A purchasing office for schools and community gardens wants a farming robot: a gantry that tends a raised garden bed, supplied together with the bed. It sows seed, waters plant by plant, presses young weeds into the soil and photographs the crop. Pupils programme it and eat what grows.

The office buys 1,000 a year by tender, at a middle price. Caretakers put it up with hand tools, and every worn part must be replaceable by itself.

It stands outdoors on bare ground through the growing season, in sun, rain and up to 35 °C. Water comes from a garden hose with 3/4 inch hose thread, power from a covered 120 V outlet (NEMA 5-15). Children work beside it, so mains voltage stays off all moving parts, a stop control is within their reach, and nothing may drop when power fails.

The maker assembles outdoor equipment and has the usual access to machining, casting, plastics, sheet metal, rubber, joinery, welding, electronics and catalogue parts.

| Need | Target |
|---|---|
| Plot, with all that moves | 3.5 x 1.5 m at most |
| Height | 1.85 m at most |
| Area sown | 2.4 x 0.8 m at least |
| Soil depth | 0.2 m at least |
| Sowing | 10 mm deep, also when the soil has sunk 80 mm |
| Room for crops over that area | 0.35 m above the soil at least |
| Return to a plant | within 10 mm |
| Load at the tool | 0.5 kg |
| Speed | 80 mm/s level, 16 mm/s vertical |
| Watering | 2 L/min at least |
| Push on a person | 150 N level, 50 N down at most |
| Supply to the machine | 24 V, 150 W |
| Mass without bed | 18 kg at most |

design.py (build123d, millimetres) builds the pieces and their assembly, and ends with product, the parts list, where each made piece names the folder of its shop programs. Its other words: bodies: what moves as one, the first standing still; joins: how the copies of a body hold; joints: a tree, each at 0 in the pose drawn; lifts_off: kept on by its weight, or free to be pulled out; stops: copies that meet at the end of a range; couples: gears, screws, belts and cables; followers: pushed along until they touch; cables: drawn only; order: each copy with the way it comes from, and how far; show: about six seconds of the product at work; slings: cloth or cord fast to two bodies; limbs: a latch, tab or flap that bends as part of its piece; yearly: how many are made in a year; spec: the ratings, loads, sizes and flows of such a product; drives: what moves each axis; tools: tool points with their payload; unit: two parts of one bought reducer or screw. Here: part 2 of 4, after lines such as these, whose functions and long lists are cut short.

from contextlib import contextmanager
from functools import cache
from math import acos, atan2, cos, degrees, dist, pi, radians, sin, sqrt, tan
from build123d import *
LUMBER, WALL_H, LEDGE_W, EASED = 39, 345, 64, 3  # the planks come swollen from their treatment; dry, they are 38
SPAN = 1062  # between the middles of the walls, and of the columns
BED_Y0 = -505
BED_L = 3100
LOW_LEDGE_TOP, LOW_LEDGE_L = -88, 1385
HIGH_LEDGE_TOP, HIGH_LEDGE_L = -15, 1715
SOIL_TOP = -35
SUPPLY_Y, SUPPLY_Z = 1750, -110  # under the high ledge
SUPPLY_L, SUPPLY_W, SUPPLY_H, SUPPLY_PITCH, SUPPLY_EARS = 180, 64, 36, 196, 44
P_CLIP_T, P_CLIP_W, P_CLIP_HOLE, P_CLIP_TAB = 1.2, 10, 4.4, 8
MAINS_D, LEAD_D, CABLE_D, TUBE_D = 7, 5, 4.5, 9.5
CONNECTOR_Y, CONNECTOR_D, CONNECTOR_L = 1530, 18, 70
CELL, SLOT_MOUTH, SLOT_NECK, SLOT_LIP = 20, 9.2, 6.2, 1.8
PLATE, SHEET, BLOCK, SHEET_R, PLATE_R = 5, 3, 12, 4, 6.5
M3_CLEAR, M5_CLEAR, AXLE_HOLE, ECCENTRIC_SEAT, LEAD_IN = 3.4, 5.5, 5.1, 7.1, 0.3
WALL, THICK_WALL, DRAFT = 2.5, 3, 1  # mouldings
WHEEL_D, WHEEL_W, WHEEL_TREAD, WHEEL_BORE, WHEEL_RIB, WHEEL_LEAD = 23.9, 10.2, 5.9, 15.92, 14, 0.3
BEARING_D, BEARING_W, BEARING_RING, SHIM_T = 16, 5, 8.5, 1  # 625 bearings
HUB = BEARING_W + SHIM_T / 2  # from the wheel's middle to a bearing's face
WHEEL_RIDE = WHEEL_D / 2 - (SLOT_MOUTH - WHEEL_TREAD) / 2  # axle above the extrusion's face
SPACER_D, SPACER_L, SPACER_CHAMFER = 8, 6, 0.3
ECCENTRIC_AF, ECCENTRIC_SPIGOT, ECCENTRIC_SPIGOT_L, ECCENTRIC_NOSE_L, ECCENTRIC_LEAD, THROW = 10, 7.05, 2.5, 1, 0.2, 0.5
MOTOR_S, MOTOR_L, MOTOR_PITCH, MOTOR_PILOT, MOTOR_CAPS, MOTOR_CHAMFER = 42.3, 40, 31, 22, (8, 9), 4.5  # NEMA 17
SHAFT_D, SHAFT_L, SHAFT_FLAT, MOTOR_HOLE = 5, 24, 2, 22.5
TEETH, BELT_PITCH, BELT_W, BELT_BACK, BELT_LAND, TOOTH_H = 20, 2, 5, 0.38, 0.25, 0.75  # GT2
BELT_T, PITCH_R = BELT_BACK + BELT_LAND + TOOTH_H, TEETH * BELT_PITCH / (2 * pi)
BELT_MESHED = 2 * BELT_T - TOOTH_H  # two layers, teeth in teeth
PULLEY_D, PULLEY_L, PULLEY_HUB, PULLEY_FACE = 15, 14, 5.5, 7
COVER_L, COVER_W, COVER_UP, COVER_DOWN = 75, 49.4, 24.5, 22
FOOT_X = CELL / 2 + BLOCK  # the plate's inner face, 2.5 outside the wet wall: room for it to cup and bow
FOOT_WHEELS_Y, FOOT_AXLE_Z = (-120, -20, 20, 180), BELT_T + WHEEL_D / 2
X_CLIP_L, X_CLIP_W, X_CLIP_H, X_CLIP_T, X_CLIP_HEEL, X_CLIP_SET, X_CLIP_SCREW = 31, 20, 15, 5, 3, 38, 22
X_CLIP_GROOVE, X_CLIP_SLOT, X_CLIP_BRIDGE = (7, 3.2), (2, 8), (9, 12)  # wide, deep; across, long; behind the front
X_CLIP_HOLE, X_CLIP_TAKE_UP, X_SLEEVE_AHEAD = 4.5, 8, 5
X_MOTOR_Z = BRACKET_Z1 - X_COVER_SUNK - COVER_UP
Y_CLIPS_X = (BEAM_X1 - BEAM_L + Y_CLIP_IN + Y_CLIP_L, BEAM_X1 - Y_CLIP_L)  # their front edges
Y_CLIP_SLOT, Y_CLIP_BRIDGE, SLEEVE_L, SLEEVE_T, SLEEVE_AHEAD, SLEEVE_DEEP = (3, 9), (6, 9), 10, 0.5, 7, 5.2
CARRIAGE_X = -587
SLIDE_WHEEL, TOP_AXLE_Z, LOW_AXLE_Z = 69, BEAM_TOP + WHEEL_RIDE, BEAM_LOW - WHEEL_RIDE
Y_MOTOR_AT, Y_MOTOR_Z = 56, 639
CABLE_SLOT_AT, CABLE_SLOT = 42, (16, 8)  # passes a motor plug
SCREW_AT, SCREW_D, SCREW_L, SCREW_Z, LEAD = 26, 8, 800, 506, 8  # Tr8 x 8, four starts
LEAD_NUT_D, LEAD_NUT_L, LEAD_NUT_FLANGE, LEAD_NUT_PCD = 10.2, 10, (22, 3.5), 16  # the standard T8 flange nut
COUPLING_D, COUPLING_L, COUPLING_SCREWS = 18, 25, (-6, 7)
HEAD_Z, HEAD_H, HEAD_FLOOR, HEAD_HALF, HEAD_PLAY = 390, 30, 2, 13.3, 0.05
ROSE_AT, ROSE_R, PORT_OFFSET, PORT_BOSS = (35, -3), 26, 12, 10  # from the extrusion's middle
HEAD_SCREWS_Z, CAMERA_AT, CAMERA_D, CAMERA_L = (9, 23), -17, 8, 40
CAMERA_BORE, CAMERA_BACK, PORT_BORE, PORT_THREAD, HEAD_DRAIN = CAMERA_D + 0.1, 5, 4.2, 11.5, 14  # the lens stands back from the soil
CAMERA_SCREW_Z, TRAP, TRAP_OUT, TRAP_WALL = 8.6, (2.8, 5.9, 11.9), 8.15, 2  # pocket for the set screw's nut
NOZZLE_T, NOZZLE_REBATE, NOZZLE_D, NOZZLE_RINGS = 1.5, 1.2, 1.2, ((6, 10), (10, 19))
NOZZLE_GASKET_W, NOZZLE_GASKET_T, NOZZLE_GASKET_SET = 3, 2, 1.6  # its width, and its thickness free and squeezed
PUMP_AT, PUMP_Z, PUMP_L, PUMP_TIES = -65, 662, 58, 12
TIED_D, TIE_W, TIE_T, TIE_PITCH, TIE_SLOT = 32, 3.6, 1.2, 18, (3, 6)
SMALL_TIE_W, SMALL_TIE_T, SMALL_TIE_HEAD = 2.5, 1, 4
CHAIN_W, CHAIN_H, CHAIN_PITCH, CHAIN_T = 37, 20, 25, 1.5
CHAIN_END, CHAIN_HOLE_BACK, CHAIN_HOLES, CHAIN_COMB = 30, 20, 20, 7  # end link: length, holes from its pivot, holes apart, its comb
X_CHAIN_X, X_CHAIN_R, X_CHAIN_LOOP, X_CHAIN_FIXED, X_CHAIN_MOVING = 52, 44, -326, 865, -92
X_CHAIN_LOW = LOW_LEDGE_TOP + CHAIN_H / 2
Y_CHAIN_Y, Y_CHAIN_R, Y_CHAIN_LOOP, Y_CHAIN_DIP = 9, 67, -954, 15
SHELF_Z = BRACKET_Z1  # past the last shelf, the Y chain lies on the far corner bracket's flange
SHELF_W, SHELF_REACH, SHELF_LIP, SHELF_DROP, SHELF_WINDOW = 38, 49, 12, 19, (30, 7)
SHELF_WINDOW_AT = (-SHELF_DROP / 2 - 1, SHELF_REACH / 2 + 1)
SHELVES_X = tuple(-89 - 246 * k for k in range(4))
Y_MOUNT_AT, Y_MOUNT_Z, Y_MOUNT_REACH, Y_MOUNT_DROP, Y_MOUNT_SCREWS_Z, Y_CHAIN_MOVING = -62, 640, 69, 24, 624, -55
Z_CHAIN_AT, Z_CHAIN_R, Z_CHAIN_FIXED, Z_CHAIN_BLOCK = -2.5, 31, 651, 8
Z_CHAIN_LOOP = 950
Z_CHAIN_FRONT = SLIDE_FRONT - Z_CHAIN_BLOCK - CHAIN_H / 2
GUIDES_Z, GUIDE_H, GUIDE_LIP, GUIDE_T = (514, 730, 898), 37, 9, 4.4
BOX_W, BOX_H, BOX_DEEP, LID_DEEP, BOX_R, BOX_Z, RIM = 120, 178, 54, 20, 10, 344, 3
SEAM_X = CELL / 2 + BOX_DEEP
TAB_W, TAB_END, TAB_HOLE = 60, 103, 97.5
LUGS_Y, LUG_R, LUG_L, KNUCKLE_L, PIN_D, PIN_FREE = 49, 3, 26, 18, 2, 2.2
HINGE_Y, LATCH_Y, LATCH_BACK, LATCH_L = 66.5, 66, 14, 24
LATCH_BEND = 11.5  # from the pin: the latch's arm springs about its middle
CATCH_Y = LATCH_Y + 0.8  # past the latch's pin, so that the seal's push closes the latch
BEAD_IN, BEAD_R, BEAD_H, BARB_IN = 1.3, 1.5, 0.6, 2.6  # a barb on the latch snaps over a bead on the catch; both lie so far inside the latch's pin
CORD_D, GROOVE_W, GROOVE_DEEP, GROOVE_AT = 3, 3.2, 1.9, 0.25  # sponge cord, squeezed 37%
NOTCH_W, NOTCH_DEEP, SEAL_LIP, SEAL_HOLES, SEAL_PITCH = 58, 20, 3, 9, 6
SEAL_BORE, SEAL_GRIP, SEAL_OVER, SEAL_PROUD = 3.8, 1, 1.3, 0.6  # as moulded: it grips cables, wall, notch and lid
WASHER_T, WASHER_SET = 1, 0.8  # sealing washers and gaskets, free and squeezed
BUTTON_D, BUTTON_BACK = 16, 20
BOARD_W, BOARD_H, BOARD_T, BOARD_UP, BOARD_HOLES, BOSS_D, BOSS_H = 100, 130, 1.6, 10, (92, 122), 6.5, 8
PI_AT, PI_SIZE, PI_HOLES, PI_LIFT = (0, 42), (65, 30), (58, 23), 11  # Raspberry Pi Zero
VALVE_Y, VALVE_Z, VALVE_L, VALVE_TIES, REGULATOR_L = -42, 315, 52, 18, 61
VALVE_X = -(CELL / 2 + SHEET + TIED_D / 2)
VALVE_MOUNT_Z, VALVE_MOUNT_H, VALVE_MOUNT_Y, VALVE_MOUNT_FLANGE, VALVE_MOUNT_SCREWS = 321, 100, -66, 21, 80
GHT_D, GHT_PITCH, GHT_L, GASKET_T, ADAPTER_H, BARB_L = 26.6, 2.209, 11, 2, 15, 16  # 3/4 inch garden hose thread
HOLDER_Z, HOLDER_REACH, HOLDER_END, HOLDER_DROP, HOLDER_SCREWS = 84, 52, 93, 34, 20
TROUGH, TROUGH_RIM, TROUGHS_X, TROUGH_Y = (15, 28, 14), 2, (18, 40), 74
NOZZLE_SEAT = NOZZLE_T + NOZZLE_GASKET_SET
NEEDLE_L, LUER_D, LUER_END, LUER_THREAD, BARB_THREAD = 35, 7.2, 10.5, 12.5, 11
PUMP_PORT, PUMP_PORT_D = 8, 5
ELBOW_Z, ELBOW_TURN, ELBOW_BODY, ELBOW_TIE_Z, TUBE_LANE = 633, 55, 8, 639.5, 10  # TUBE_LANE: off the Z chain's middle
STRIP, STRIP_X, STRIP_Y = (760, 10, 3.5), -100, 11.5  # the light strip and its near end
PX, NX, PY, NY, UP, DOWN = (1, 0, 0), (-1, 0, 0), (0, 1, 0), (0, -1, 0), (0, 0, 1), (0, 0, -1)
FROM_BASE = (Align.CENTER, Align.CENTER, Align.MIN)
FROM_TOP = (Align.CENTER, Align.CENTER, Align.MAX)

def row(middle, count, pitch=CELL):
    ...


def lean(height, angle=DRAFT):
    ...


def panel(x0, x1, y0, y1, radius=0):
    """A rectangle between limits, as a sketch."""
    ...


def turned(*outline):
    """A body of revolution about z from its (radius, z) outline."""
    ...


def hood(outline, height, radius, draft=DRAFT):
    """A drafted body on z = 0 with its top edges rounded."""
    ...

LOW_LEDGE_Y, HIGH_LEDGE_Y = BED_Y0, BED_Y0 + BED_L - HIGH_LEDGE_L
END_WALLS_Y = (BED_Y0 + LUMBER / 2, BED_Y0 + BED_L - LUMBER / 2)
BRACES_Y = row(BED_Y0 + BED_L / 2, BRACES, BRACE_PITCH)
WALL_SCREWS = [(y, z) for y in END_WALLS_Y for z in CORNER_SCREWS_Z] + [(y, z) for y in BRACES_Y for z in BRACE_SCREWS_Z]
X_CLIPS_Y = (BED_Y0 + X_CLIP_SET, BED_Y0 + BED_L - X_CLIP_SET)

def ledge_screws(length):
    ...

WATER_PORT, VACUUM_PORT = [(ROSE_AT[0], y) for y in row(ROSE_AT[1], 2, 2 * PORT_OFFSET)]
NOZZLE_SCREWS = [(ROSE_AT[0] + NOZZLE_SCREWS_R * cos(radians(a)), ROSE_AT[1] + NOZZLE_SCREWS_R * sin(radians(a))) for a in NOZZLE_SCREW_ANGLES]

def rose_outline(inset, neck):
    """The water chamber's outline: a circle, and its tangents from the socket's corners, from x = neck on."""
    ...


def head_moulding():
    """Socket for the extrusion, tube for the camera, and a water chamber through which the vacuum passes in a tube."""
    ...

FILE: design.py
@cache
def make_head():
    with BuildPart() as head:
        add(head_moulding())
        with Locations(WATER_PORT, VACUUM_PORT):
            Hole(PORT_BORE / 2)
        with Locations((*WATER_PORT, HEAD_H), (*VACUUM_PORT, HEAD_H), Plane((*VACUUM_PORT, NOZZLE_SEAT), z_dir=DOWN)):
            Hole(5 / 2, PORT_THREAD)
        with Locations((CAMERA_AT, 0)):
            Hole(CAMERA_BORE / 2)
        with Locations(*[Plane((0, 0, z), z_dir=PY) for z in HEAD_SCREWS_Z]):
            Hole(M5_CLEAR / 2)
        with Locations(Plane((CAMERA_AT, 0, CAMERA_SCREW_Z), z_dir=NX)):
            Cylinder(M3_CLEAR / 2, TRAP_OUT + 2 * TRAP_WALL, align=FROM_BASE, mode=Mode.SUBTRACT)
    return head.part


def nozzle_outline(inset=0):
    return rose_outline(THICK_WALL - NOZZLE_REBATE + 0.1 + inset, HEAD_HALF - NOZZLE_REBATE + 0.1 + inset)


@cache
def make_nozzle_gasket():
    """A rim, and a tongue that seals the vacuum tube from the water."""
    with BuildPart() as gasket:
        with BuildSketch():
            add(nozzle_outline())
            add(nozzle_outline(NOZZLE_GASKET_W), mode=Mode.SUBTRACT)
            with Locations(VACUUM_PORT):
                Circle(M5_CLEAR / 2 + NOZZLE_GASKET_W)
                Rectangle(M5_CLEAR + 2 * NOZZLE_GASKET_W, ROSE_R - THICK_WALL - PORT_OFFSET - 1, align=(Align.CENTER, Align.MIN))
                Circle(M5_CLEAR / 2, mode=Mode.SUBTRACT)
        extrude(amount=NOZZLE_GASKET_T)
    return gasket.part


@cache
def make_nozzle_plate():
    """Stiff enough to press the gasket all round. It unscrews, so that the chamber and the holes can be cleaned."""
    with BuildPart() as plate:
        with BuildSketch():
            add(nozzle_outline())
            with Locations(VACUUM_PORT):
                Circle(M5_CLEAR / 2, mode=Mode.SUBTRACT)
            with Locations(*NOZZLE_SCREWS):
                Circle(3.2 / 2, mode=Mode.SUBTRACT)
            for count, radius in NOZZLE_RINGS:  # open toward the vacuum tube
                with Locations(ROSE_AT), PolarLocations(radius, count, 135, 270, endpoint=True):
                    Circle(NOZZLE_D / 2, mode=Mode.SUBTRACT)
        extrude(amount=NOZZLE_T)
    return plate.part


# ---------------------------------------------------------------- electronics box
def box_outline(grow):
    return panel(-BOX_W / 2 - grow, BOX_W / 2 + grow, -BOX_H / 2 - grow, BOX_H / 2 + grow, BOX_R + grow)


@cache
def box_room(deep):
    return hood(box_outline(-WALL), deep - WALL, 3 if deep == LID_DEEP else 1)


def lug(x, z, y0, y1, slope=40):
    """A hinge lug on a side wall, about an axis along y through (x, z)."""
    side = 1 if x > 0 else -1
    wall = side * (BOX_W / 2 - 1)
    with BuildPart() as part:
        with BuildSketch(Plane.XZ.offset(-y0)):
            with Locations((x, z)):
                Circle(LUG_R)
            crown = (x + side * LUG_R * cos(radians(50)), z + LUG_R * sin(radians(50)))
            Polygon((wall, 0), (x + side * (LUG_R + lean(z)), 0), *([(x + side * LUG_R, z)] if z else []), crown, (wall, crown[1] + abs(crown[0] - wall) * tan(radians(slope))), align=None)
        extrude(amount=y1 - y0, dir=PY)
        for y, inward in ((y0, 1), (y1, -1)):
            split(bisect_by=Plane((0, y, 0), z_dir=(0, inward, -lean(1, DRAFT / 2))))
    return part.part


BOSSES = [(x, y) for x in row(0, 2, BOARD_HOLES[0]) for y in row(BOARD_UP, 2, BOARD_HOLES[1])]
BOSS_TIP = BOX_DEEP - WALL - BOSS_H


@cache
def box_moulding():
    """The rim lies on z = 0, the back on z = BOX_DEEP; hinges at +x, latches at -x."""
    with BuildPart() as box:
        add(hood(box_outline(0), BOX_DEEP, 3.5))
        extrude(box_outline(RIM), amount=RIM)
        with BuildSketch(Plane.XY.offset(BOX_DEEP - THICK_WALL)):
            RectangleRounded(TAB_W, 2 * TAB_END, 4)
            with GridLocations(CELL, 2 * TAB_HOLE, 3, 2):
                Circle(M5_CLEAR / 2, mode=Mode.SUBTRACT)
        extrude(amount=THICK_WALL)
        for y in (-LUGS_Y, LUGS_Y):
            for s in (-1, 1):
                cheek = sorted((y + s * (KNUCKLE_L / 2 + 0.2), y + s * LUG_L / 2))
                add([lug(HINGE_Y, 0, *cheek), lug(-LATCH_Y, LATCH_BACK, *cheek)])
        add(box_room(BOX_DEEP), mode=Mode.SUBTRACT)
        with Locations(*[(x, y, BOSS_TIP) for x, y in BOSSES]):
            Cone(BOSS_D / 2 - lean(BOSS_H), BOSS_D / 2, BOSS_H, align=FROM_BASE)
            Cylinder(2.3 / 2, BOSS_H + 0.5, align=FROM_BASE, mode=Mode.SUBTRACT)
        extrude(panel(-NOTCH_W / 2, NOTCH_W / 2, -BOX_H / 2 - RIM, WALL + 1 - BOX_H / 2), amount=NOTCH_DEEP, mode=Mode.SUBTRACT)
        extrude(panel(-NOTCH_W / 2 - SEAL_LIP, NOTCH_W / 2 + SEAL_LIP, -BOX_H / 2 - RIM, -BOX_H / 2), amount=RIM, mode=Mode.SUBTRACT)
        with Locations(Plane((0, BOX_H / 2, BUTTON_BACK), z_dir=PY)):
            Hole(BUTTON_D / 2 + 0.15, 2 * WALL)
    return box.part


@cache
def make_box():
    with BuildPart() as box:
        add(box_moulding())
        with Locations(Plane((HINGE_Y, 0, 0), z_dir=PY), Plane((-LATCH_Y, 0, LATCH_BACK), z_dir=PY)):
            Hole(PIN_D / 2)
    return box.part


@cache
def lid_moulding():
    with BuildPart() as lid:
        add(hood(box_outline(0), LID_DEEP, 3 + WALL))
        extrude(box_outline(RIM), amount=RIM)
        for y in (-LUGS_Y, LUGS_Y):
            add(lug(-HINGE_Y, 0, *row(y, 2, KNUCKLE_L), 8))
            with BuildSketch(Plane.XZ.offset(-y)):  # the catch
                add(panel(BOX_W / 2, CATCH_Y, 0, RIM))
                with Locations((LATCH_Y - BEAD_IN, RIM + BEAD_H - BEAD_R)):
                    Circle(BEAD_R)
            extrude(amount=KNUCKLE_L / 2, both=True)
        add(box_room(LID_DEEP), mode=Mode.SUBTRACT)
        with BuildSketch():
            add(box_outline(GROOVE_AT + GROOVE_W / 2))
            add(box_outline(GROOVE_AT - GROOVE_W / 2), mode=Mode.SUBTRACT)
        extrude(amount=GROOVE_DEEP, mode=Mode.SUBTRACT)
    return lid.part


@cache
def make_lid():
    with BuildPart() as lid:
        add(lid_moulding())
        with Locations(Plane((-HINGE_Y, 0, 0), z_dir=PY)):
            Hole(PIN_FREE / 2)
    return lid.part


@cache
def make_latch():
    """Turns about z; a ramp draws the lid in, the barb snaps over the bead, and the hook comes to lie behind the lid's catch."""
    hook, hollow = LATCH_BACK + RIM, BEAD_H + 0.2
    with BuildPart() as latch:
        with BuildSketch():
            Circle(LUG_R)
            Polygon((0, 1.6), (hook, 1.6), (hook, 0), (hook + hollow, 0.6 - BEAD_IN), (hook + hollow, -0.5 - BEAD_IN), (hook, -BARB_IN), (hook + 2.2, -5.4),
                    (hook + 3.2, -5.4), (hook + 2.4, -1.5), (hook + 2.4, 1.6), (LATCH_L, 1.6), (LATCH_L, 3.6), (0, 3.6), (-1.5, 2.4), align=None)
        extrude(amount=KNUCKLE_L, taper=DRAFT / 2)
        Cone(PIN_FREE / 2 + lean(KNUCKLE_L, DRAFT / 2), PIN_FREE / 2, KNUCKLE_L, align=FROM_BASE, mode=Mode.SUBTRACT)
    return latch.part


@cache
def make_cable_seal():
    """One of two halves that close round the cables; grooves at its ends ride on the notch's sides."""
    with BuildPart() as seal:
        with BuildSketch():
            Rectangle(NOTCH_W + 2 * SEAL_LIP, WALL + 4)
            with GridLocations(NOTCH_W + 2 * SEAL_OVER + SEAL_LIP, 0, 2, 1):
                Rectangle(SEAL_LIP, WALL - SEAL_GRIP, mode=Mode.SUBTRACT)
        extrude(amount=NOTCH_DEEP / 2 + SEAL_PROUD)
        with Locations(*[Plane((x, 0, 0), z_dir=PY) for x in row(0, SEAL_HOLES, SEAL_PITCH)]):
            Hole(SEAL_BORE / 2)
    return seal.part


@cache
def make_lid_seal():
    with BuildPart() as seal:
        path = box_outline(GROOVE_AT).face().outer_wire()
        with BuildSketch(Plane(path @ 0, z_dir=path % 0)):
            Circle(CORD_D / 2)
        sweep(path=path)
    return seal.part


PI_SCREWS = [(x, y) for x in row(PI_AT[0], 2, PI_HOLES[0]) for y in row(PI_AT[1], 2, PI_HOLES[1])]


@cache
def make_controller():
    with BuildPart() as board:
        with BuildSketch():
            Rectangle(BOARD_W, BOARD_H)
            with GridLocations(*BOARD_HOLES, 2, 2):
                Circle(3.2 / 2, mode=Mode.SUBTRACT)
            with Locations(*PI_SCREWS):
                Circle(2.7 / 2, mode=Mode.SUBTRACT)
        extrude(amount=BOARD_T)
    return board.part


# ---------------------------------------------------------------- bought: drives
def motor_slice(top, tall):
    with BuildPart() as body:
        with Locations((0, 0, top)):
            Box(MOTOR_S, MOTOR_S, tall, align=FROM_TOP)
        chamfer(body.edges().filter_by(Axis.Z), MOTOR_CHAMFER)
    return body.part


PLUG_AT = (0, -MOTOR_S / 2 - 4, MOTOR_CAPS[1] / 2 - MOTOR_L)


@cache
def make_motor_caps():
    """The flange lies on z = 0, the shaft points to +z, the socket to -y."""
    with BuildPart() as caps:
        add([motor_slice(0, MOTOR_CAPS[0]), motor_slice(MOTOR_CAPS[1] - MOTOR_L, MOTOR_CAPS[1])])
        Cylinder(MOTOR_PILOT / 2, 2, align=FROM_BASE)
        with Locations((0, 0, 2)):
            Hole(SHAFT_D / 2 + 0.1, MOTOR_CAPS[0] + 1)
        with GridLocations(MOTOR_PITCH, MOTOR_PITCH, 2, 2):
            Hole(3 / 2, 4.5)
        with Locations(Plane(PLUG_AT, x_dir=PX, z_dir=PY)):
            Box(16, 7, 4, align=FROM_BASE)
            Box(13, 4, 3.5, align=FROM_BASE, mode=Mode.SUBTRACT)
    return caps.part


@cache
def make_motor_stator():
    return motor_slice(-MOTOR_CAPS[0], MOTOR_L - sum(MOTOR_CAPS))


@cache
def make_motor_shaft():
    with BuildPart() as shaft:
        with Locations((0, 0, SHAFT_L)):
            Cylinder(SHAFT_D / 2, SHAFT_L + MOTOR_CAPS[0] - 1.2, align=FROM_TOP)
        chamfer(shaft.edges().group_by(Axis.Z)[-1], 0.3)
        with Locations((SHAFT_FLAT + 1, 0, SHAFT_L)):
            Box(2, SHAFT_D, 15, align=FROM_TOP, mode=Mode.SUBTRACT)
    return shaft.part


@cache
def make_motor_plug():
    with BuildPart() as plug:
        with Locations(Plane(PLUG_AT, x_dir=PX, z_dir=PY)):
            Box(13.04, 4, 3.5, align=FROM_BASE)
            Box(14, 4.5, 2, align=FROM_TOP)
    return plug.part


@cache
def make_pulley():
    """The hub's end lies on z = 0, with set screws along x and y."""
    tip = PITCH_R - BELT_LAND
    with BuildPart() as pulley:
        Cylinder(PULLEY_D / 2, PULLEY_HUB, align=FROM_BASE)
        with BuildSketch(Plane.XY.offset(PULLEY_HUB)):
            Circle(tip)
            with PolarLocations(tip, TEETH, 45):
                SlotOverall(2 * TOOTH_H, 1.2, mode=Mode.SUBTRACT)
        extrude(amount=PULLEY_FACE)
        with Locations((0, 0, PULLEY_L)):
            Cylinder(PULLEY_D / 2, PULLEY_L - PULLEY_HUB - PULLEY_FACE, align=FROM_TOP)
        Hole(SHAFT_D / 2)
        with Locations(*[Plane((0, 0, PULLEY_HUB / 2), z_dir=way) for way in (PX, PY)]):
            Cylinder(3 / 2, PULLEY_D, align=FROM_BASE, mode=Mode.SUBTRACT)
    return pulley.part


def belt_loop(left, right, height):
    """The stretch of a belt that leaves its run under one wheel, wraps the pulley at the origin and goes back under the next.
    left, right: x of the wheels; height: the pulley above their axles."""
    wheel_r, toothed = WHEEL_D / 2 + BELT_BACK, 26

    def normal(x):
        side, reach = (1 if x > 0 else -1), Vector(x, -height)
        angle = atan2(reach.Y, reach.X) + side * acos((wheel_r + PITCH_R) / reach.length)
        return Vector(cos(angle), sin(angle))

    def line(out):
        """The pitch line, or one so far toward the back."""
        (a, m), (b, n) = [(Vector(x, -height), normal(x)) for x in (left, right)]
        r, p, down = wheel_r - out, PITCH_R + out, Vector(0, -1)
        return [Edge.make_three_point_arc(a + down * r, a + (down - m).normalized() * r, a - m * r), Edge.make_line(a - m * r, m * p),
                Edge.make_three_point_arc(m * p, Vector(0, p), n * p), Edge.make_line(n * p, b - n * r), Edge.make_three_point_arc(b - n * r, b + (down - n).normalized() * r, b + down * r)]

    back, face, pitch_line = line(BELT_BACK), line(BELT_BACK - BELT_T), line(0)
    crown = pitch_line[0].length + pitch_line[1].length + PITCH_R * (atan2(normal(left).Y, normal(left).X) % (2 * pi) - pi / 2)
    path = Wire(pitch_line)
    stations = [(crown + (k + 0.5) * BELT_PITCH) / path.length for k in range(-toothed, toothed)]
    with BuildPart() as belt:
        with BuildSketch():
            add(Face(Wire([*back, *face, Edge.make_line(back[0] @ 0, face[0] @ 0), Edge.make_line(back[-1] @ 1, face[-1] @ 1)])))
            with Locations(*[Location(path @ t, degrees(atan2((path % t).Y, (path % t).X))) for t in stations]):  # teeth are drawn near the pulley only
                Polygon((-0.45, -BELT_LAND), (-0.55, -1.2), (0.55, -1.2), (0.45, -BELT_LAND), align=None, mode=Mode.SUBTRACT)
            add(panel(left - 1, right + 1, -height - WHEEL_D, -height - WHEEL_D / 2 + 0.01), mode=Mode.SUBTRACT)
        extrude(amount=BELT_W / 2, both=True)
    return belt.part


@cache
def make_x_belt_loop():
    return belt_loop(*FOOT_WHEELS_Y[1:3], X_MOTOR_Z - FOOT_AXLE_Z)


@cache
def make_y_belt_loop():
    return belt_loop(-Y_MOTOR_AT, SLIDE_WHEEL - Y_MOTOR_AT, Y_MOTOR_Z - TOP_AXLE_Z)


def belt_run(span, ride, low, ahead, ramp, bridge, top):
    """Lies along x, its underside at ride, between clips span apart. Each end goes round a clip's bridge and back under itself,
    its underside at low, to so far ahead of the clip. The meshed teeth are not drawn"""
    edge = span / 2
    front, back = edge + bridge[0], edge + bridge[1]
    with BuildPart() as belt:
        with BuildSketch(Plane.XZ):
            Polygon((0, ride), (edge - ahead - ramp, ride), (edge - ahead, low), (back + BELT_T, low), (back + BELT_T, top + BELT_T), (front - BELT_T, top + BELT_T),
                    (front - BELT_T, low + BELT_MESHED), (edge - ahead, low + BELT_MESHED), (edge - ahead - ramp, ride + BELT_T), (0, ride + BELT_T), align=None)
            add(panel(front, back, low + BELT_T, top), mode=Mode.SUBTRACT)
            mirror(about=Plane.YZ)
        extrude(amount=BELT_W / 2, both=True)
    return belt.part


@cache
def make_x_belt_run():
    return belt_run(X_CLIPS_Y[1] - X_CLIPS_Y[0], 0, SLEEVE_T, X_SLEEVE_AHEAD + 0.5, 2, X_CLIP_BRIDGE, X_CLIP_T)

@cache
def make_y_belt_run():
    return belt_run(Y_CLIPS_X[1] - Y_CLIPS_X[0], WHEEL_RIDE - WHEEL_D / 2 - BELT_T, -SLEEVE_DEEP, SLEEVE_AHEAD + 1, 6, Y_CLIP_BRIDGE, SHEET)


@cache
def make_belt_sleeve():
    """Keeps a belt's doubled end meshed; the belt's underside lies on z = 0."""
    with BuildPart() as sleeve:
        with BuildSketch(Plane.YZ):
            add(panel(*row(0, 2, BELT_W + 2 * SLEEVE_T), -SLEEVE_T, BELT_MESHED + SLEEVE_T, SLEEVE_T))
            add(panel(*row(0, 2, BELT_W), 0, BELT_MESHED), mode=Mode.SUBTRACT)
        extrude(amount=SLEEVE_L, dir=NX)
    return sleeve.part


@cache
def make_leadscrew():
    r = SCREW_D / 2
    return turned((0, 0), (r - 1, 0), (r, 1), (r, SCREW_L - 0.5), (r - 0.5, SCREW_L), (0, SCREW_L))


@cache
def make_lead_nut():
    """Its flange lies on z = 0."""
    r, (flange, thick) = LEAD_NUT_D / 2, LEAD_NUT_FLANGE
    with BuildPart() as nut:
        add(turned((0, -LEAD_NUT_L), (r, -LEAD_NUT_L), (r, 0), (flange / 2, 0), (flange / 2, thick), (r, thick), (r, thick + 1.5), (0, thick + 1.5)))
        Hole(SCREW_D / 2)
        with PolarLocations(LEAD_NUT_PCD / 2, 4):
            Hole(3.5 / 2)
    return nut.part


@cache
def make_coupling():
    """The leadscrew's end lies on z = 0."""
    r, low, high = COUPLING_D / 2, -12, COUPLING_L - 12
    with BuildPart() as coupling:
        add(turned((SCREW_D / 2, low), (r - 0.5, low), (r, low + 0.5), (r, high - 0.5), (r - 0.5, high), (SHAFT_D / 2, high), (SHAFT_D / 2, 0), (SCREW_D / 2, 0)))
        with Locations(*[Plane((0, 0, z), z_dir=way) for way in (PX, PY) for z in COUPLING_SCREWS]):
            Cylinder(3 / 2, COUPLING_D, align=FROM_BASE, mode=Mode.SUBTRACT)
    return coupling.part


# ---------------------------------------------------------------- bought: cable chains
def pivots(*edges):
    path = Wire(edges)
    count = round(path.length / CHAIN_PITCH)
    return [path @ (k / count) for k in range(count + 1)]


def hairpin(start, loop, low, radius, end):
    """From a start on the lower run, round a loop toward -x, back along the upper run."""
    a, b = Vector(loop, low), Vector(loop, low + 2 * radius)
    return pivots(Edge.make_line((start, low), a), Edge.make_three_point_arc(a, (loop - radius, low + radius), b), Edge.make_line(b, (end, b.Y)))


@cache
def chain_path(axis):
    """The pivots of a chain in its own plane, from the fixed end on."""
    if axis == "X":
        return hairpin(X_CHAIN_FIXED - CHAIN_HOLE_BACK, X_CHAIN_LOOP, X_CHAIN_LOW, X_CHAIN_R, X_CHAIN_MOVING - CHAIN_HOLE_BACK)
    if axis == "Z":
        return hairpin(-Z_CHAIN_FIXED - CHAIN_HOLE_BACK, -Z_CHAIN_LOOP, Z_CHAIN_FRONT, Z_CHAIN_R, -GUIDES_Z[0] - CHAIN_HOLE_BACK)
    low = SHELF_Z + CHAIN_H / 2
    centre, dip = Vector(Y_CHAIN_LOOP, low + Y_CHAIN_R), Vector(1, 0).rotate(Axis.Z, -Y_CHAIN_DIP)
    leave, end = centre + dip.rotate(Axis.Z, 90) * Y_CHAIN_R, Vector(CARRIAGE_X + Y_CHAIN_MOVING - CHAIN_HOLE_BACK, Y_MOUNT_Z + CHAIN_H / 2)
    level = end - Vector(CHAIN_PITCH, 0)
    return pivots(Edge.make_line((SHELVES_X[0] - CHAIN_HOLE_BACK, low), (centre.X, low)), Edge.make_three_point_arc((centre.X, low), centre - Vector(Y_CHAIN_R, 0), leave), Edge.make_line(leave, level)) + [end]


def chain(axis, floors):
    """Links closed on the outside of the bend, with a bar on the inside; floors: the side, along y, of each end link's floor."""
    path, r, t, half = chain_path(axis), CHAIN_H / 2, CHAIN_T, CHAIN_W / 2
    links = [(Location(a, degrees(atan2(b.Y - a.Y, b.X - a.X))), (b - a).length) for a, b in zip(path, path[1:])]
    ends = [Location(path[0]), Location(path[-1])]
    cheeks = [at * SlotCenterPoint((long / 2, 0), (0, 0), CHAIN_H) for at, long in links] + [at * panel(0, CHAIN_END, -r, r) for at in ends]
    skin = [at * ((Circle(r - 0.3) + panel(0, long - 2, 0.3 - r, r - 0.3)) - Pos(long, 0) * Circle(r + 0.7) - (Circle(4.2) - Circle(3.4))) for at, long in links]
    plates = [at * panel(1, long - 1, r - t, r) for at, long in links] + [at * panel(long / 2 - 5, long / 2 + 5, -r, t - r) for at, long in links]
    plates += [at * panel(r, CHAIN_END + CHAIN_COMB, side * (r - t), side * r) for at, side in zip(ends, floors)]
    cheek = Sketch() + cheeks
    with BuildPart() as part:
        solids = [extrude(Pos(0, 0, s * (half - t)) * shape, amount=amount, dir=(0, 0, s), mode=Mode.PRIVATE) for s in (-1, 1) for shape, amount in ((cheek, t - 0.5), (Pos(0, 0, s * (t - 0.5)) * Sketch([f for k in skin for f in k.faces()]), 0.5))]
        add(solids + [extrude(Pos(0, 0, t - half) * Sketch([p.face() for p in plates]), amount=CHAIN_W - 2 * t, dir=UP, mode=Mode.PRIVATE)])
        with Locations(*[at * Location(Plane((CHAIN_HOLE_BACK, side * r, z), z_dir=(0, side, 0))) for at, side in zip(ends, floors) for z in row(0, 2, CHAIN_HOLES)]):
            Hole(M5_CLEAR / 2, t)
        with Locations(*[at * Pos(CHAIN_END + CHAIN_COMB, side * r, z) for at, side in zip(ends, floors) for z in row(0, 3, 8.5)]):
            Box(2 * CHAIN_COMB, 3 * t, 3, mode=Mode.SUBTRACT)
    return part.part


@cache
def make_x_chain():
    return chain("X", (-1, -1))


@cache
def make_y_chain():
    return chain("Y", (-1, -1))


@cache
def make_z_chain():
    return chain("Z", (1, 1))


# ---------------------------------------------------------------- bought: water, air, electrics
def barb(start, r, bore):
    """Outline of a hose tail that rises from z = start."""
    ridges = [p for z in (start + 4, start + 8, start + 12) for p in ((r - 0.5, z), (r + 0.2, z))]
    return [(r - 0.5, start), *ridges, (r - 0.6, start + BARB_L), (bore, start + BARB_L)]


@cache
def make_hose_adapter():
    """The mouth of its female thread lies on z = 0."""
    with BuildPart() as adapter:
        with BuildSketch():
            RegularPolygon(30 / 2, 6, major_radius=False)
        extrude(amount=ADAPTER_H)
        add(turned((0, 0), (15, 0), (17.5, 1.4), (17.5, ADAPTER_H - 1.4), (15, ADAPTER_H), (0, ADAPTER_H)), mode=Mode.INTERSECT)
        add(turned((2.3, ADAPTER_H), (6, ADAPTER_H), (6, ADAPTER_H + 2), *barb(ADAPTER_H + 2, 3.6, 2.3)))
        add(turned((TUBE_D / 2, ADAPTER_H + 2), (5.5, ADAPTER_H + 2), (5.5, ADAPTER_H + 14), (TUBE_D / 2, ADAPTER_H + 14)))  # ferrule, crimped on the tube
        Cylinder(GHT_D / 2, GHT_L + GASKET_T - 0.3, align=FROM_BASE, mode=Mode.SUBTRACT)
        Hole(2.3)
    return adapter.part


@cache
def make_hose_gasket():
    return turned((8, 0), (GHT_D / 2 + 0.15, 0), (GHT_D / 2 + 0.15, GASKET_T), (8, GASKET_T))


@cache
def make_inlet_screen():
    """A hose washer with a screen of 60 mesh, which is drawn with a few coarse holes"""
    with BuildPart() as screen:
        add(make_hose_gasket())
        Cylinder(8.5, 0.3, align=FROM_BASE)
        with GridLocations(2.6, 2.6, 4, 4):
            Box(2, 2, GASKET_T, mode=Mode.SUBTRACT)
    return screen.part


@cache
def make_elbow():
    """Its tails point along +z and +x."""
    with BuildPart() as elbow:
        Sphere(TUBE_D / 2)
        with Locations(Plane.XY, Plane.YZ):
            add(turned((0, 0), (TUBE_D / 2, 0), (TUBE_D / 2, ELBOW_BODY), *barb(ELBOW_BODY, 3.6, 0)))
        Sphere(2.3, mode=Mode.SUBTRACT)
        with Locations(Plane.XY, Plane.YZ):
            Cylinder(2.3, ELBOW_BODY + BARB_L, align=FROM_BASE, mode=Mode.SUBTRACT)
    return elbow.part


@cache
def make_p_clip(d):
    """Lies on z = 0, with its screw at the origin, round a line of that diameter that runs along y."""
    r, t, reach = d / 2, P_CLIP_T, d / 2 + P_CLIP_TAB
    with BuildPart() as clip:
        with BuildSketch(Plane.XZ):
            add(panel(-P_CLIP_W / 2, reach, 0, 2 * t))
            with Locations((reach, r + t)):
                Circle(r + t)
                Circle(r, mode=Mode.SUBTRACT)
        extrude(amount=P_CLIP_W / 2, both=True)
        Hole(P_CLIP_HOLE / 2)
    return clip.part


def small_tie(held, head):
    """Drawn tight round a section, with its ratchet head at that point."""
    with BuildPart() as tie:
        with BuildSketch():
            add(offset(held, SMALL_TIE_T, mode=Mode.PRIVATE))
            with Locations(head):
                Rectangle(SMALL_TIE_HEAD, SMALL_TIE_HEAD)
            add(held, mode=Mode.SUBTRACT)
        extrude(amount=SMALL_TIE_W / 2, both=True)
    return tie.part


@cache
def make_elbow_tie():
    """Round the elbow, at the origin, and two teeth of the Z chain's comb."""
    r, teeth = TUBE_D / 2, panel(1.5 - TUBE_LANE, CHAIN_W / 2 - CHAIN_T - TUBE_LANE, CHAIN_H / 2 - CHAIN_T, CHAIN_H / 2)
    with BuildSketch(mode=Mode.PRIVATE) as held:
        Circle(r)
        add(teeth)
        make_hull()
    return small_tie(held.sketch, (0, CHAIN_H / 2 + SMALL_TIE_HEAD / 2))


@cache
def make_strip_tie():
    """Goes slantwise, at 45 degrees, over the strip, which lies on y = 0, and under the rib of a shelf."""
    rib = SHELF_DROP + SHELF_WINDOW_AT[0] - SHELF_WINDOW[1] / 2
    top, low = [(wide * sqrt(2) + SMALL_TIE_W) / 2 for wide in (STRIP[1], THICK_WALL - 0.5)]
    with BuildSketch(mode=Mode.PRIVATE) as held:
        Polygon((low, -rib), (top, 0), (top, STRIP[2]), (-top, STRIP[2]), (-top, 0), (-low, -rib), align=None)
    return small_tie(held.sketch, (0, -rib - SMALL_TIE_HEAD / 2))


@cache
def make_light_strip():
    """Lies along -x, and shines down through its silicone sleeve."""
    with BuildPart() as strip:
        with BuildSketch(Plane.YZ):
            add(panel(*row(0, 2, STRIP[1]), 0, STRIP[2], 0.8))
        extrude(amount=STRIP[0], dir=NX)
    return strip.part


@cache
def make_valve_body():
    """Water runs along z; the coil sits at +y."""
    end = VALVE_L / 2
    half = [(13, VALVE_TIES - 4), (TIED_D / 2, VALVE_TIES - 4), (TIED_D / 2, VALVE_TIES + 4), (14.5, VALVE_TIES + 4), (14.5, end), (GHT_D / 2, end), (GHT_D / 2, end + GHT_L), (7, end + GHT_L)]
    with BuildPart() as valve:
        add(turned(*[(r, -z) for r, z in half[::-1]], *half))
        with BuildSketch(Plane.XZ.offset(-8)):
            RectangleRounded(30, 26, 5)
        extrude(amount=-12)
    return valve.part


@cache
def make_valve_coil():
    with BuildPart() as coil:
        with BuildSketch(Plane.XZ.offset(-20)):
            RectangleRounded(30, 26, 2)
        extrude(amount=-28)
        with Locations(Plane((0, 48, 0), z_dir=PY)):
            Cylinder(5, 2, align=FROM_BASE)
    return coil.part


@cache
def make_valve_terminals():
    with BuildPart() as terminals:
        with Locations((0, 38, -13)), GridLocations(13, 0, 2, 1):
            Box(9, 5, 22, align=FROM_TOP)
    return terminals.part


@cache
def make_regulator():
    socket, top = GHT_L + GASKET_T - 0.3, REGULATOR_L
    with BuildPart() as regulator:
        add(turned((GHT_D / 2, 0), (15.5, 0), (15.5, 16), (14.5, 17), (14.5, top - 16), (15.3, top - 15), (15.3, top - 11), (14.5, top - 10), (14.5, top), (GHT_D / 2, top), (GHT_D / 2, top + GHT_L), (7, top + GHT_L), (7, socket), (GHT_D / 2, socket)))
        with Locations((0, 0, 16)), PolarLocations(14.5, 6, 30):
            Box(2, 2, top - 31, align=FROM_BASE)
    return regulator.part


@cache
def make_cable_tie():
    """Round a body that lies on y = 0, through two slots of the sheet under it."""
    r, leg = TIED_D / 2, TIE_PITCH / 2
    with BuildPart() as tie:
        with BuildSketch():
            for grow, mode in ((TIE_T, Mode.ADD), (0, Mode.SUBTRACT)):
                with Locations((0, r)):
                    Circle(r + grow, mode=mode)
                add(panel(TIE_T - leg - grow, leg - TIE_T + grow, -SHEET - grow, r), mode=mode)
            add(panel(r + 0.4, r + 5, r - 2.5, r + 2.5))  # its ratchet head
        extrude(amount=TIE_W / 2, both=True)
    return tie.part


@cache
def make_head_barb():
    with BuildPart() as fitting:
        with BuildSketch():
            RegularPolygon(9 / 2, 6, major_radius=False)
        extrude(amount=3)
        add(turned((1.4, -BARB_THREAD), (2.5, -BARB_THREAD), (2.5, 3), *barb(3, 3.5, 1.4)))
        Hole(1.4)
    return fitting.part


@cache
def make_luer_adapter():
    return turned((1, -LUER_THREAD), (2.5, -LUER_THREAD), (2.5, 0), (5, 0), (5, LUER_END), (LUER_D / 2, LUER_END), (LUER_D / 2, 3), (2.1, 3), (2.1, 12.5), (1, 12.5))  # Luer lock, M5


@cache
def make_needle():
    return turned((2.1, 3), (LUER_D / 2, 3), (LUER_D / 2, LUER_END), (3.2, LUER_END), (2.8, 15), (1.5, 19), (0.8, 19), (0.8, NEEDLE_L), (0.6, NEEDLE_L), (0.6, 13.5), (2.1, 13.5))  # 16 gauge


@cache
def make_camera():
    r = CAMERA_D / 2
    return turned((0, 0.5), (r - 1, 0.5), (r - 1, 0), (r, 0), (r, CAMERA_L - 4), (CABLE_D / 2, CAMERA_L), (0, CAMERA_L))


@cache
def make_pump():
    """Inlet and exhaust point down."""
    with BuildPart() as pump:
        Cylinder(TIED_D / 2, PUMP_L)
        chamfer(pump.edges().filter_by(GeomType.CIRCLE), 1.5)
        with Locations((0, 0, -PUMP_L / 2), (0, 11, -PUMP_L / 2)):
            Cylinder(PUMP_PORT_D / 2, PUMP_PORT, align=FROM_TOP)
            Cylinder(1.5, PUMP_PORT, align=FROM_TOP, mode=Mode.SUBTRACT)
    return pump.part


@cache
def make_air_filter():
    return turned((1.5, 0), (PUMP_PORT_D / 2, 0), (PUMP_PORT_D / 2, PUMP_PORT), (10, 11), (10, 29), (4, 32), *barb(32, 3.5, 1.5))


@cache
def make_pump_tube():
    """Stretched over the pump's inlet and the filter's outlet."""
    return turned((2.25, 0), (3.75, 0), (3.75, 2 * PUMP_PORT - 1), (2.25, 2 * PUMP_PORT - 1))


@cache
def make_supply():
    with BuildPart() as supply:
        with BuildSketch(Plane.YZ):
            add(panel(-SUPPLY_W / 2, SUPPLY_W / 2, 0, SUPPLY_H, 4))
            with Locations((0, SUPPLY_H)), GridLocations(7, 0, 7, 1):
                Rectangle(3, 3, mode=Mode.SUBTRACT)
        extrude(amount=SUPPLY_L / 2, both=True)
        Box(SUPPLY_PITCH + 12, SUPPLY_W - 8, CHAIN_T, align=FROM_BASE)
        with GridLocations(SUPPLY_PITCH, SUPPLY_EARS, 2, 2):
            Hole(4.5 / 2)
        with Locations(Plane((0, 0, SUPPLY_H / 2), z_dir=PX)):
            Cylinder(6, SUPPLY_L + 24)
    return supply.part


@cache
def make_mains_plug():
    """NEMA 5-15, with test and reset buttons."""
    with BuildPart() as plug:
        extrude(panel(-22, 22, -18, 18, 6), amount=-70)
        with Locations((0, 0, -70)):
            Cone(5, 9, 18, align=FROM_TOP)
        with Locations(*[Plane((0, -18, z), z_dir=NY) for z in (-25, -45)]):
            Cylinder(5, 1.5, align=FROM_BASE)
        with Locations((-6.35, 4), (6.35, 4)):
            Box(1.5, 6.4, 16, align=FROM_BASE)
        with Locations((0, -7.9)):
            Cylinder(2.4, 19, align=FROM_BASE)
    return plug.part


@cache
def make_dc_connector():
    """Plug and socket, screwed together; the lead runs along z."""
    r, end = CONNECTOR_D / 2, CONNECTOR_L / 2
    half = [(r, 7), (r - 2, 7), (r - 2, end - 12), (LEAD_D / 2 + 1, end), (LEAD_D / 2, end)]
    return turned(*[(x, -z) for x, z in half[::-1]], *half)


def sealing_washer(bore, outside):
    return turned((bore / 2, 0), (outside / 2, 0), (outside / 2, WASHER_T), (bore / 2, WASHER_T))


@cache
def make_fitting_seal():
    return sealing_washer(5, 8)


@cache
def make_button_seal():
    return sealing_washer(BUTTON_D, BUTTON_D + 2)


@cache
def make_grommet():
    """Split, so that it goes round the cable."""
    long, wide = CABLE_SLOT
    with BuildPart() as grommet:
        for grow, start, thick in ((0, 0, PLATE), (4, -1.2, 1.2), (4, PLATE, 1.2)):
            with BuildSketch(Plane.XY.offset(start)):
                SlotOverall(long + grow, wide + grow)
                SlotOverall(long - 3, wide - 3, mode=Mode.SUBTRACT)
            extrude(amount=thick)
    return grommet.part


@cache
def make_computer():
    """Raspberry Pi Zero W, with its header underneath."""
    with BuildPart() as computer:
        with BuildSketch():
            RectangleRounded(*PI_SIZE, 3)
            with GridLocations(*PI_HOLES, 2, 2):
                Circle(2.75 / 2, mode=Mode.SUBTRACT)
        extrude(amount=1.4)
        with Locations((0, PI_HOLES[1] / 2)):
            Box(50.8, 5, 2.4, align=FROM_TOP)
        for x, y, size in ((-6, -1, (12, 12, 1.2)), (-25, 2, (12, 11.5, 1.4)), (-20, -11.5, (11, 7.5, 3.2)), (9, -12.5, (7.5, 5.5, 2.6)), (21, -12.5, (7.5, 5.5, 2.6)), (30.5, 0, (4, 16, 1.2))):
            with Locations((x, y, 1.4)):  # processor, card, video socket, two USB sockets, camera socket
                Box(*size, align=FROM_BASE)
    return computer.part


@cache
def make_stop_button():
    r = BUTTON_D / 2
    return turned((0, 2.2), (r - 2.4, 2.2), (r - 2.4, 1.2), (r - 2, 1.2), (r - 2, 2), (r + 0.3, 2), (r + 1, 1), (r + 1, 0), (r, 0), (r, -16), (r - 1.5, -16), (r - 1.5, -24), (0, -24))


@cache
def make_button_nut():
    with BuildPart() as nut:
        with BuildSketch():
            RegularPolygon(19 / 2, 6, major_radius=False)
            Circle(BUTTON_D / 2, mode=Mode.SUBTRACT)
        extrude(amount=3)
    return nut.part


# ---------------------------------------------------------------- bought: fasteners
BUTTON_HEADS = {3: (5.7, 1.65, 2), 5: (9.5, 2.75, 3)}  # ISO 7380: head, height, key


@cache
def make_button_screw(d, length):
    head, height, key = BUTTON_HEADS[d]
    with BuildPart() as screw:
        with BuildSketch(Plane.XZ):
            with BuildLine():
                Polyline((0.2 * head, height), (0, height), (0, -length), (0.38 * d, -length), (d / 2, 0.12 * d - length), (d / 2, 0), (head / 2, 0), (head / 2, 0.15 * height))
                RadiusArc((head / 2, 0.15 * height), (0.2 * head, height), -0.6 * head)
            make_face()
        revolve(axis=Axis.Z)
        with BuildSketch(Plane.XY.offset(height)):
            RegularPolygon(key / 2, 6, major_radius=False)
        extrude(amount=-0.7 * height, mode=Mode.SUBTRACT)
    return screw.part


def cross_recessed(blank, top, size):
    with BuildPart() as screw:
        add(blank)
        with Locations((0, 0, top)), PolarLocations(0, 2, 0, 180):
            Box(size, size / 5, size / 3, align=FROM_TOP, mode=Mode.SUBTRACT)
    return screw.part


@cache
def make_wood_screw(d, length):
    return cross_recessed(turned((0, -length), (0.2, -length), (d / 2, 1.2 * d - length), (d / 2, -d / 2), (d, 0), (0, 0)), 0, d)


@cache
def make_pan_screw(d, length, head, height, point):
    return cross_recessed(turned((0, -length), (0.3 if point > 1 else 0.38 * d, -length), (d / 2, point - length), (d / 2, 0), (head / 2, 0), (head / 2, height / 2), (0.32 * head, height), (0, height)), height, d)


@cache
def make_set_screw(length):
    with BuildPart() as screw:
        add(turned((0, -length), (1.15, -length), (1.5, 0.35 - length), (1.5, 0), (0, 0)))
        with BuildSketch():
            RegularPolygon(1.5 / 2, 6, major_radius=False)
        extrude(amount=-2, mode=Mode.SUBTRACT)
    return screw.part


@cache
def make_locknut():
    with BuildPart() as nut:
        with BuildSketch():
            RegularPolygon(8 / 2, 6, major_radius=False)
        extrude(amount=4.7)
        add(turned((0, 0), (3.95, 0), (4.7, 0.5), (4.7, 4.2), (3.95, 4.7), (0, 4.7)), mode=Mode.INTERSECT)
        add(turned((0, 4.7), (3.75, 4.7), (3.75, 5.6), (3.2, 6.2), (0, 6.2)))
        Hole(5 / 2)
    return nut.part


@cache
def make_flange_nut():
    """DIN 6926; its flange bridges an eccentric's seat."""
    with BuildPart() as nut:
        add(turned((0, 0), (11.8 / 2, 0), (11.8 / 2, 1), (4, 1.7), (0, 1.7)))
        with Locations((0, 0, 0.9)):
            add(make_locknut())
        Hole(5 / 2)
    return nut.part


@cache
def make_nut_m3():
    with BuildPart() as nut:
        with BuildSketch():
            RegularPolygon(5.5 / 2, 6, major_radius=False)
            Circle(3 / 2, mode=Mode.SUBTRACT)
        extrude(amount=2.4)
    return nut.part


@cache
def make_standoff():
    with BuildPart() as standoff:
        with BuildSketch():
            RegularPolygon(5 / 2, 6, major_radius=False)
            Circle(2.5 / 2, mode=Mode.SUBTRACT)
        extrude(amount=PI_LIFT)
    return standoff.part


@cache
def make_pin():
    r, knurl = PIN_D / 2, PIN_D / 2 + 0.04  # the knurl is 2.2 over its teeth and is drawn at their mean
    return turned((0, 0), (0.8, 0), (r, 0.2), (r, LUG_L - 3.7), (knurl, LUG_L - 3.5), (knurl, LUG_L), (1.75, LUG_L), (1.75, LUG_L + 0.4), (1, LUG_L + 1), (0, LUG_L + 1))


# ---------------------------------------------------------------- where each copy goes, and in what order
places, bodies, joins, joints, limbs, order = {}, {"bed": []}, [], [], [], []
bench = [order]


def world(point):
    return [round(v, 3) for v in Vector(point) + Vector(0, 0, WALL_H)]


def on(point, z=UP, x=None):
    return Location(Plane(world(point), x_dir=x or (PX if abs(Vector(z).X) < 0.5 else PY), z_dir=z))


def copies(piece, body, *spots):
    known = places.setdefault(piece, [])
    names = [f"{piece}-{len(known) + k + 1}" for k in range(len(spots))]
    known.extend(spots)
    bodies.setdefault(body, []).extend(names)
    return names


def step(names, way=None, travel=60):
    """way: the side that the copies come from, or how a belt or tie is laid in place."""
    how = {} if way is None else {"in_place": way} if isinstance(way, str) else {"from": [round(v, 4) for v in Vector(way)], "travel": travel}
    bench[-1].append({"put": names, **how})
    return names[0]


def put(piece, body, spots, way=None, travel=60):
    return step(copies(piece, body, *(spots if isinstance(spots, list) else [spots])), way, travel)


def screws(piece, body, heads, outward, travel=45):
    return put(piece, body, [on(p, outward) for p in heads], outward, travel)


def nuts(piece, body, faces, outward, along, travel=None):
    """Behind these points of an extrusion's face. With a travel they come in lengthwise, else from behind. Bars are started on their part's screws, and slide into the slot with it."""
    spots = [on(Vector(p) - Vector(outward) * SLOT_LIP, outward, along) for p in faces]
    return put(piece, body, spots, along, travel) if travel else put(piece, body, spots, -Vector(outward), 15)


@contextmanager
def aside(name, way, travel):
    bench.append([])
    yield
    order.append({"group": name, "steps": bench.pop()})
    step([f"@{name}"], way, travel)


def hinge(name, carrier, point, axis, **more):
    joints.append({"name": name, "type": "hinge", "on": carrier, "moves": name, "at": world(point), "axis": list(axis), **more})


def wheel_set(name, body, centre, out, spacer_piece, throw=None, nut_from=None):
    """Everything is threaded on the axle, and the nut draws the bearings home. out points from the plate to the wheel.
    nut_from: where another wheel stands over the nut, it is brought in from that side in a spanner, and the axle is screwed into it."""
    centre, out, foot = Vector(centre), Vector(out), spacer_piece == "Long spacer"
    plate = centre - out * (FOOT_X if foot else HUB + SPACER_L)
    spacer_at = on(plate - Vector(throw) * THROW, out, throw) if throw else on(plate, out)

    def thread_wheel(way):
        def bearing(side):
            seat = on(centre + side * SHIM_T / 2, side)
            return step(copies("Bearing outer ring", name, seat) + copies("Bearing inner ring", body, seat), way, 25)

        first = bearing(-way)
        put("Shim", body, on(centre - out * SHIM_T / 2, out), way, 25)
        wheel = put("V-wheel", name, on(centre, out), way, 30)
        joins.extend([ring, wheel, "press"] for ring in (first, bearing(way)))

    if foot:
        screws("Screw M5x40", body, [plate - out * PLATE], -out)
        put(spacer_piece, body, spacer_at, out, 40)
        thread_wheel(out)
        put("Locknut M5", body, on(centre + out * HUB, out), out, 12)
    else:
        nut_at = on(plate - out * PLATE, -out, UP)
        if nut_from:
            put("Flange nut M5", body, nut_at, nut_from, 15)
        with aside(name, out, 25):
            put("Screw M5x30", body, on(centre + out * HUB, out))
            thread_wheel(-out)
            put(spacer_piece, body, spacer_at, -out, 25)
        if not nut_from:
            put("Flange nut M5", body, nut_at, -out, 12)
    hinge(name, body, centre, out)


def motor(rotor, body, seat, flat, way, travel):
    """The shaft's flat is turned by flat degrees."""
    caps = step(copies("Motor end caps", body, seat) + copies("Motor stator", body, seat) + copies("Motor shaft", rotor, seat * Rot(0, 0, flat)), way, travel)
    joins.append([put("Motor plug", body, seat, -Plane(seat).y_dir, 12), caps, "press"])  # the plug has a friction latch


def belt_drive(rotor, body, point, shaft, axis):
    """Cover, motor and pulley on the plate whose motor side passes through point."""
    point, shaft = Vector(point), Vector(shaft)
    seat = on(point - shaft * THICK_WALL, shaft, Vector(UP).cross(shaft))
    with aside(rotor + " unit", -shaft, 60):
        motor(rotor, body, seat, 45, None, 0)
        put("Motor cover", body, on(point - Vector(0, 0, COVER_DOWN), UP, -shaft) * Rot(0, -DRAFT / 2, 0), UP, 60)
    put("Screw M3x12", body, [seat * Pos(x, y, THICK_WALL + PLATE) for x in row(0, 2, MOTOR_PITCH) for y in row(0, 2, MOTOR_PITCH)], shaft, 16)
    belt = THICK_WALL + PLATE + (CELL / 2 if body == "gantry" else HUB + SPACER_L)
    hub = seat * Pos(0, 0, belt - PULLEY_HUB - PULLEY_FACE / 2) * Rot(0, 0, 45)
    put("Pulley", rotor, hub, shaft, 25)
    set_screws(rotor, hub, PULLEY_HUB / 2, (SHAFT_FLAT, SHAFT_D / 2))
    hinge(rotor, body, point, axis)


def set_screws(body, hub, z, tips):
    """Both are set with threadlocker."""
    for way, tip in zip((PX, PY), tips):
        spot = hub * Location(Plane(Vector(way) * (tip + 5) + Vector(0, 0, z), z_dir=way))
        put("Set screw M3x5", body, spot, Plane(spot).z_dir, 10)


def lay_out_bed():
    put("Chain wall", "bed", on((0, 0, 0)))
    put("End wall", "bed", [on((-SPAN / 2, y, 0)) for y in END_WALLS_Y], UP, 300)
    put("Brace", "bed", [on((-SPAN / 2, y, 0)) for y in BRACES_Y], UP, 300)
    put("Far wall", "bed", on((-SPAN, 0, 0)), NX)
    for x, out in ((LUMBER / 2, PX), (-SPAN - LUMBER / 2, NX)):
        screws("Wood screw 6x90", "bed", [(x, y, z) for y, z in WALL_SCREWS], out, 100)
    for piece, start, length, top in (("Low ledge", LOW_LEDGE_Y, LOW_LEDGE_L, LOW_LEDGE_TOP), ("High ledge", HIGH_LEDGE_Y, HIGH_LEDGE_L, HIGH_LEDGE_TOP)):
        put(piece, "bed", on((LUMBER / 2, start, top)), PX)
        screws("Wood screw 6x90", "bed", [(-LUMBER / 2, start + y, top - LUMBER / 2) for y in ledge_screws(length)], NX, 100)
    put("Supply", "bed", on((LUMBER / 2, SUPPLY_Y, SUPPLY_Z), PX), PX)
    screws("Pan screw 4.2x16", "bed", [(LUMBER / 2 + CHAIN_T, y, z) for y in row(SUPPLY_Y, 2, SUPPLY_PITCH) for z in row(SUPPLY_Z, 2, SUPPLY_EARS)], PX)
    put("Soil", "bed", on((-SPAN / 2, BED_Y0 + BED_L / 2, SOIL_TOP)), UP, 300)


BOX = on((SEAM_X, 0, BOX_Z), NX, NY)
BOARD = on((SEAM_X - BOSS_TIP, 0, BOX_Z + BOARD_UP), PX)
TAB_SCREWS = [(y, z) for z in row(BOX_Z, 2, 2 * TAB_HOLE) for y in row(0, 3)]

def lay_out_box():
    g = "gantry"
    with aside("box", PX, 40):
        box = put("Box", g, BOX)
        with aside("electronics", PX, 70):
            put("Controller", g, BOARD)
            put("Standoff M2.5x11", g, [BOARD * Pos(x, y, BOARD_T) for x, y in PI_SCREWS], PX, 20)
            put("Screw M2.5x5", g, [BOARD * Pos(x, y) * Rot(180, 0, 0) for x, y in PI_SCREWS], NX, 12)
            put("Computer", g, BOARD * Pos(*PI_AT, BOARD_T + PI_LIFT), PX, 20)
            put("Screw M2.5x5", g, [BOARD * Pos(x, y, BOARD_T + PI_LIFT + 1.4) for x, y in PI_SCREWS], PX, 12)
        put("Pan screw 2.9x9.5", g, [BOARD * Pos(x, y - BOARD_UP, BOARD_T) for x, y in BOSSES], PX, 60)
        button = BOX * Pos(0, BOX_H / 2 - lean(BUTTON_BACK), BUTTON_BACK) * Rot(DRAFT - 90, 0, 0)
        put("Button seal", g, button * Pos(0, 0, (WASHER_SET - WASHER_T) / 2), Plane(button).z_dir, 10)
        put("Stop button", g, button * Pos(0, 0, WASHER_SET), Plane(button).z_dir, 30)
        bench[-1].append({"put": copies("Button nut", g, button * Pos(0, 0, -WALL - 3)), "path": [list(Plane(button).z_dir * -24), [50, 0, 0]]})
        for flip in (0, 180):
            put("Cable seal", g, BOX * Pos(0, (WALL - BOX_H) / 2 + lean(NOTCH_DEEP / 2), NOTCH_DEEP / 2) * Rot(0, flip, 0), PX, 30)
        with aside("lid", PX, 30):
            put("Lid", "lid", on((SEAM_X, 0, BOX_Z), PX))
            put("Lid seal", "lid", on((SEAM_X + GROOVE_DEEP / 2, 0, BOX_Z), PX), NX, 10)
        hinge("lid", g, (SEAM_X, -HINGE_Y, BOX_Z), DOWN, range=[0, 220], after={"latch 1": 70, "latch 2": 70}, holds_by="hand")
        for k, z in enumerate(row(BOX_Z, 2, 2 * LUGS_Y), 1):
            joins.append([put("Pin", g, on((SEAM_X, -HINGE_Y, z - LUG_L / 2)), UP, 30), box, "press"])
            latch = copies("Latch", f"latch {k}", on((SEAM_X - LATCH_BACK, LATCH_Y, z - KNUCKLE_L / 2)))
            bench[-1].append({"put": latch, "path": [[BEAD_H + 0.1, 0, 0], [0, 20, 0]]})
            limbs.append({"name": f"hook {k}", "of": latch[0], "box": [[LATCH_BEND, -6, -1], [LATCH_L + 1, 5, KNUCKLE_L + 1]], "at": world((SEAM_X - LATCH_BACK + LATCH_BEND, LATCH_Y + 2.6, z)), "axis": UP, "range": [0, 8]})
            joins.append([put("Pin", g, on((SEAM_X - LATCH_BACK, LATCH_Y, z - LUG_L / 2)), UP, 30), box, "press"])
            hinge(f"latch {k}", g, (SEAM_X - LATCH_BACK, LATCH_Y, z), UP, range=[0, 185], holds_by=[f"hook {k}", "Lid-1"])  # the barb has snapped over the bead
    screws("Screw M5x8", g, [(CELL / 2 + THICK_WALL, y, z) for y, z in TAB_SCREWS], PX, 90)


def lay_out_water_and_seeds():
    g, face = "gantry", -CELL / 2
    put("Valve mount", g, on((face - SHEET, VALVE_MOUNT_Y, VALVE_MOUNT_Z), PX), NX, 40)
    screws("Screw M5x8", g, [(face - SHEET, 0, z) for z in row(VALVE_MOUNT_Z, 2, VALVE_MOUNT_SCREWS)], NX)
    with aside("valve", NX, 50):
        at, top, low = on((VALVE_X, VALVE_Y, VALVE_Z)), VALVE_Z + VALVE_L / 2, VALVE_Z - VALVE_L / 2
        step(copies("Valve body", g, at) + copies("Valve coil", g, at) + copies("Valve terminals", g, at))
        for piece, z, way in (("Hose adapter", low, DOWN), ("Regulator", top, UP), ("Hose adapter", top + REGULATOR_L, UP)):
            put("Hose gasket", g, on((VALVE_X, VALVE_Y, z + way[2] * GHT_L), way), way, 10)
            put(piece, g, on((VALVE_X, VALVE_Y, z), way, PY), way, 25)
    for z in row(VALVE_Z, 2, 2 * VALVE_TIES):
        tie = put("Cable tie", g, on((face - SHEET, VALVE_Y, z), UP, PY), "tied")
        joins.extend([[tie, "Valve body-1", "tie"], [tie, "Valve mount-1", "tie"]])
    holder = put("Trough holder", g, on((face, 0, HOLDER_Z), NX, NY), NX)
    screws("Screw M5x8", g, [(face - THICK_WALL, y, HOLDER_Z - HOLDER_SCREWS) for y in (-CELL, CELL)], NX, 60)
    for x in TROUGHS_X:
        joins.append([put("Seed trough", g, on((face - x, TROUGH_Y, HOLDER_Z + 1.5), DOWN), UP, 20), holder, "rests"])
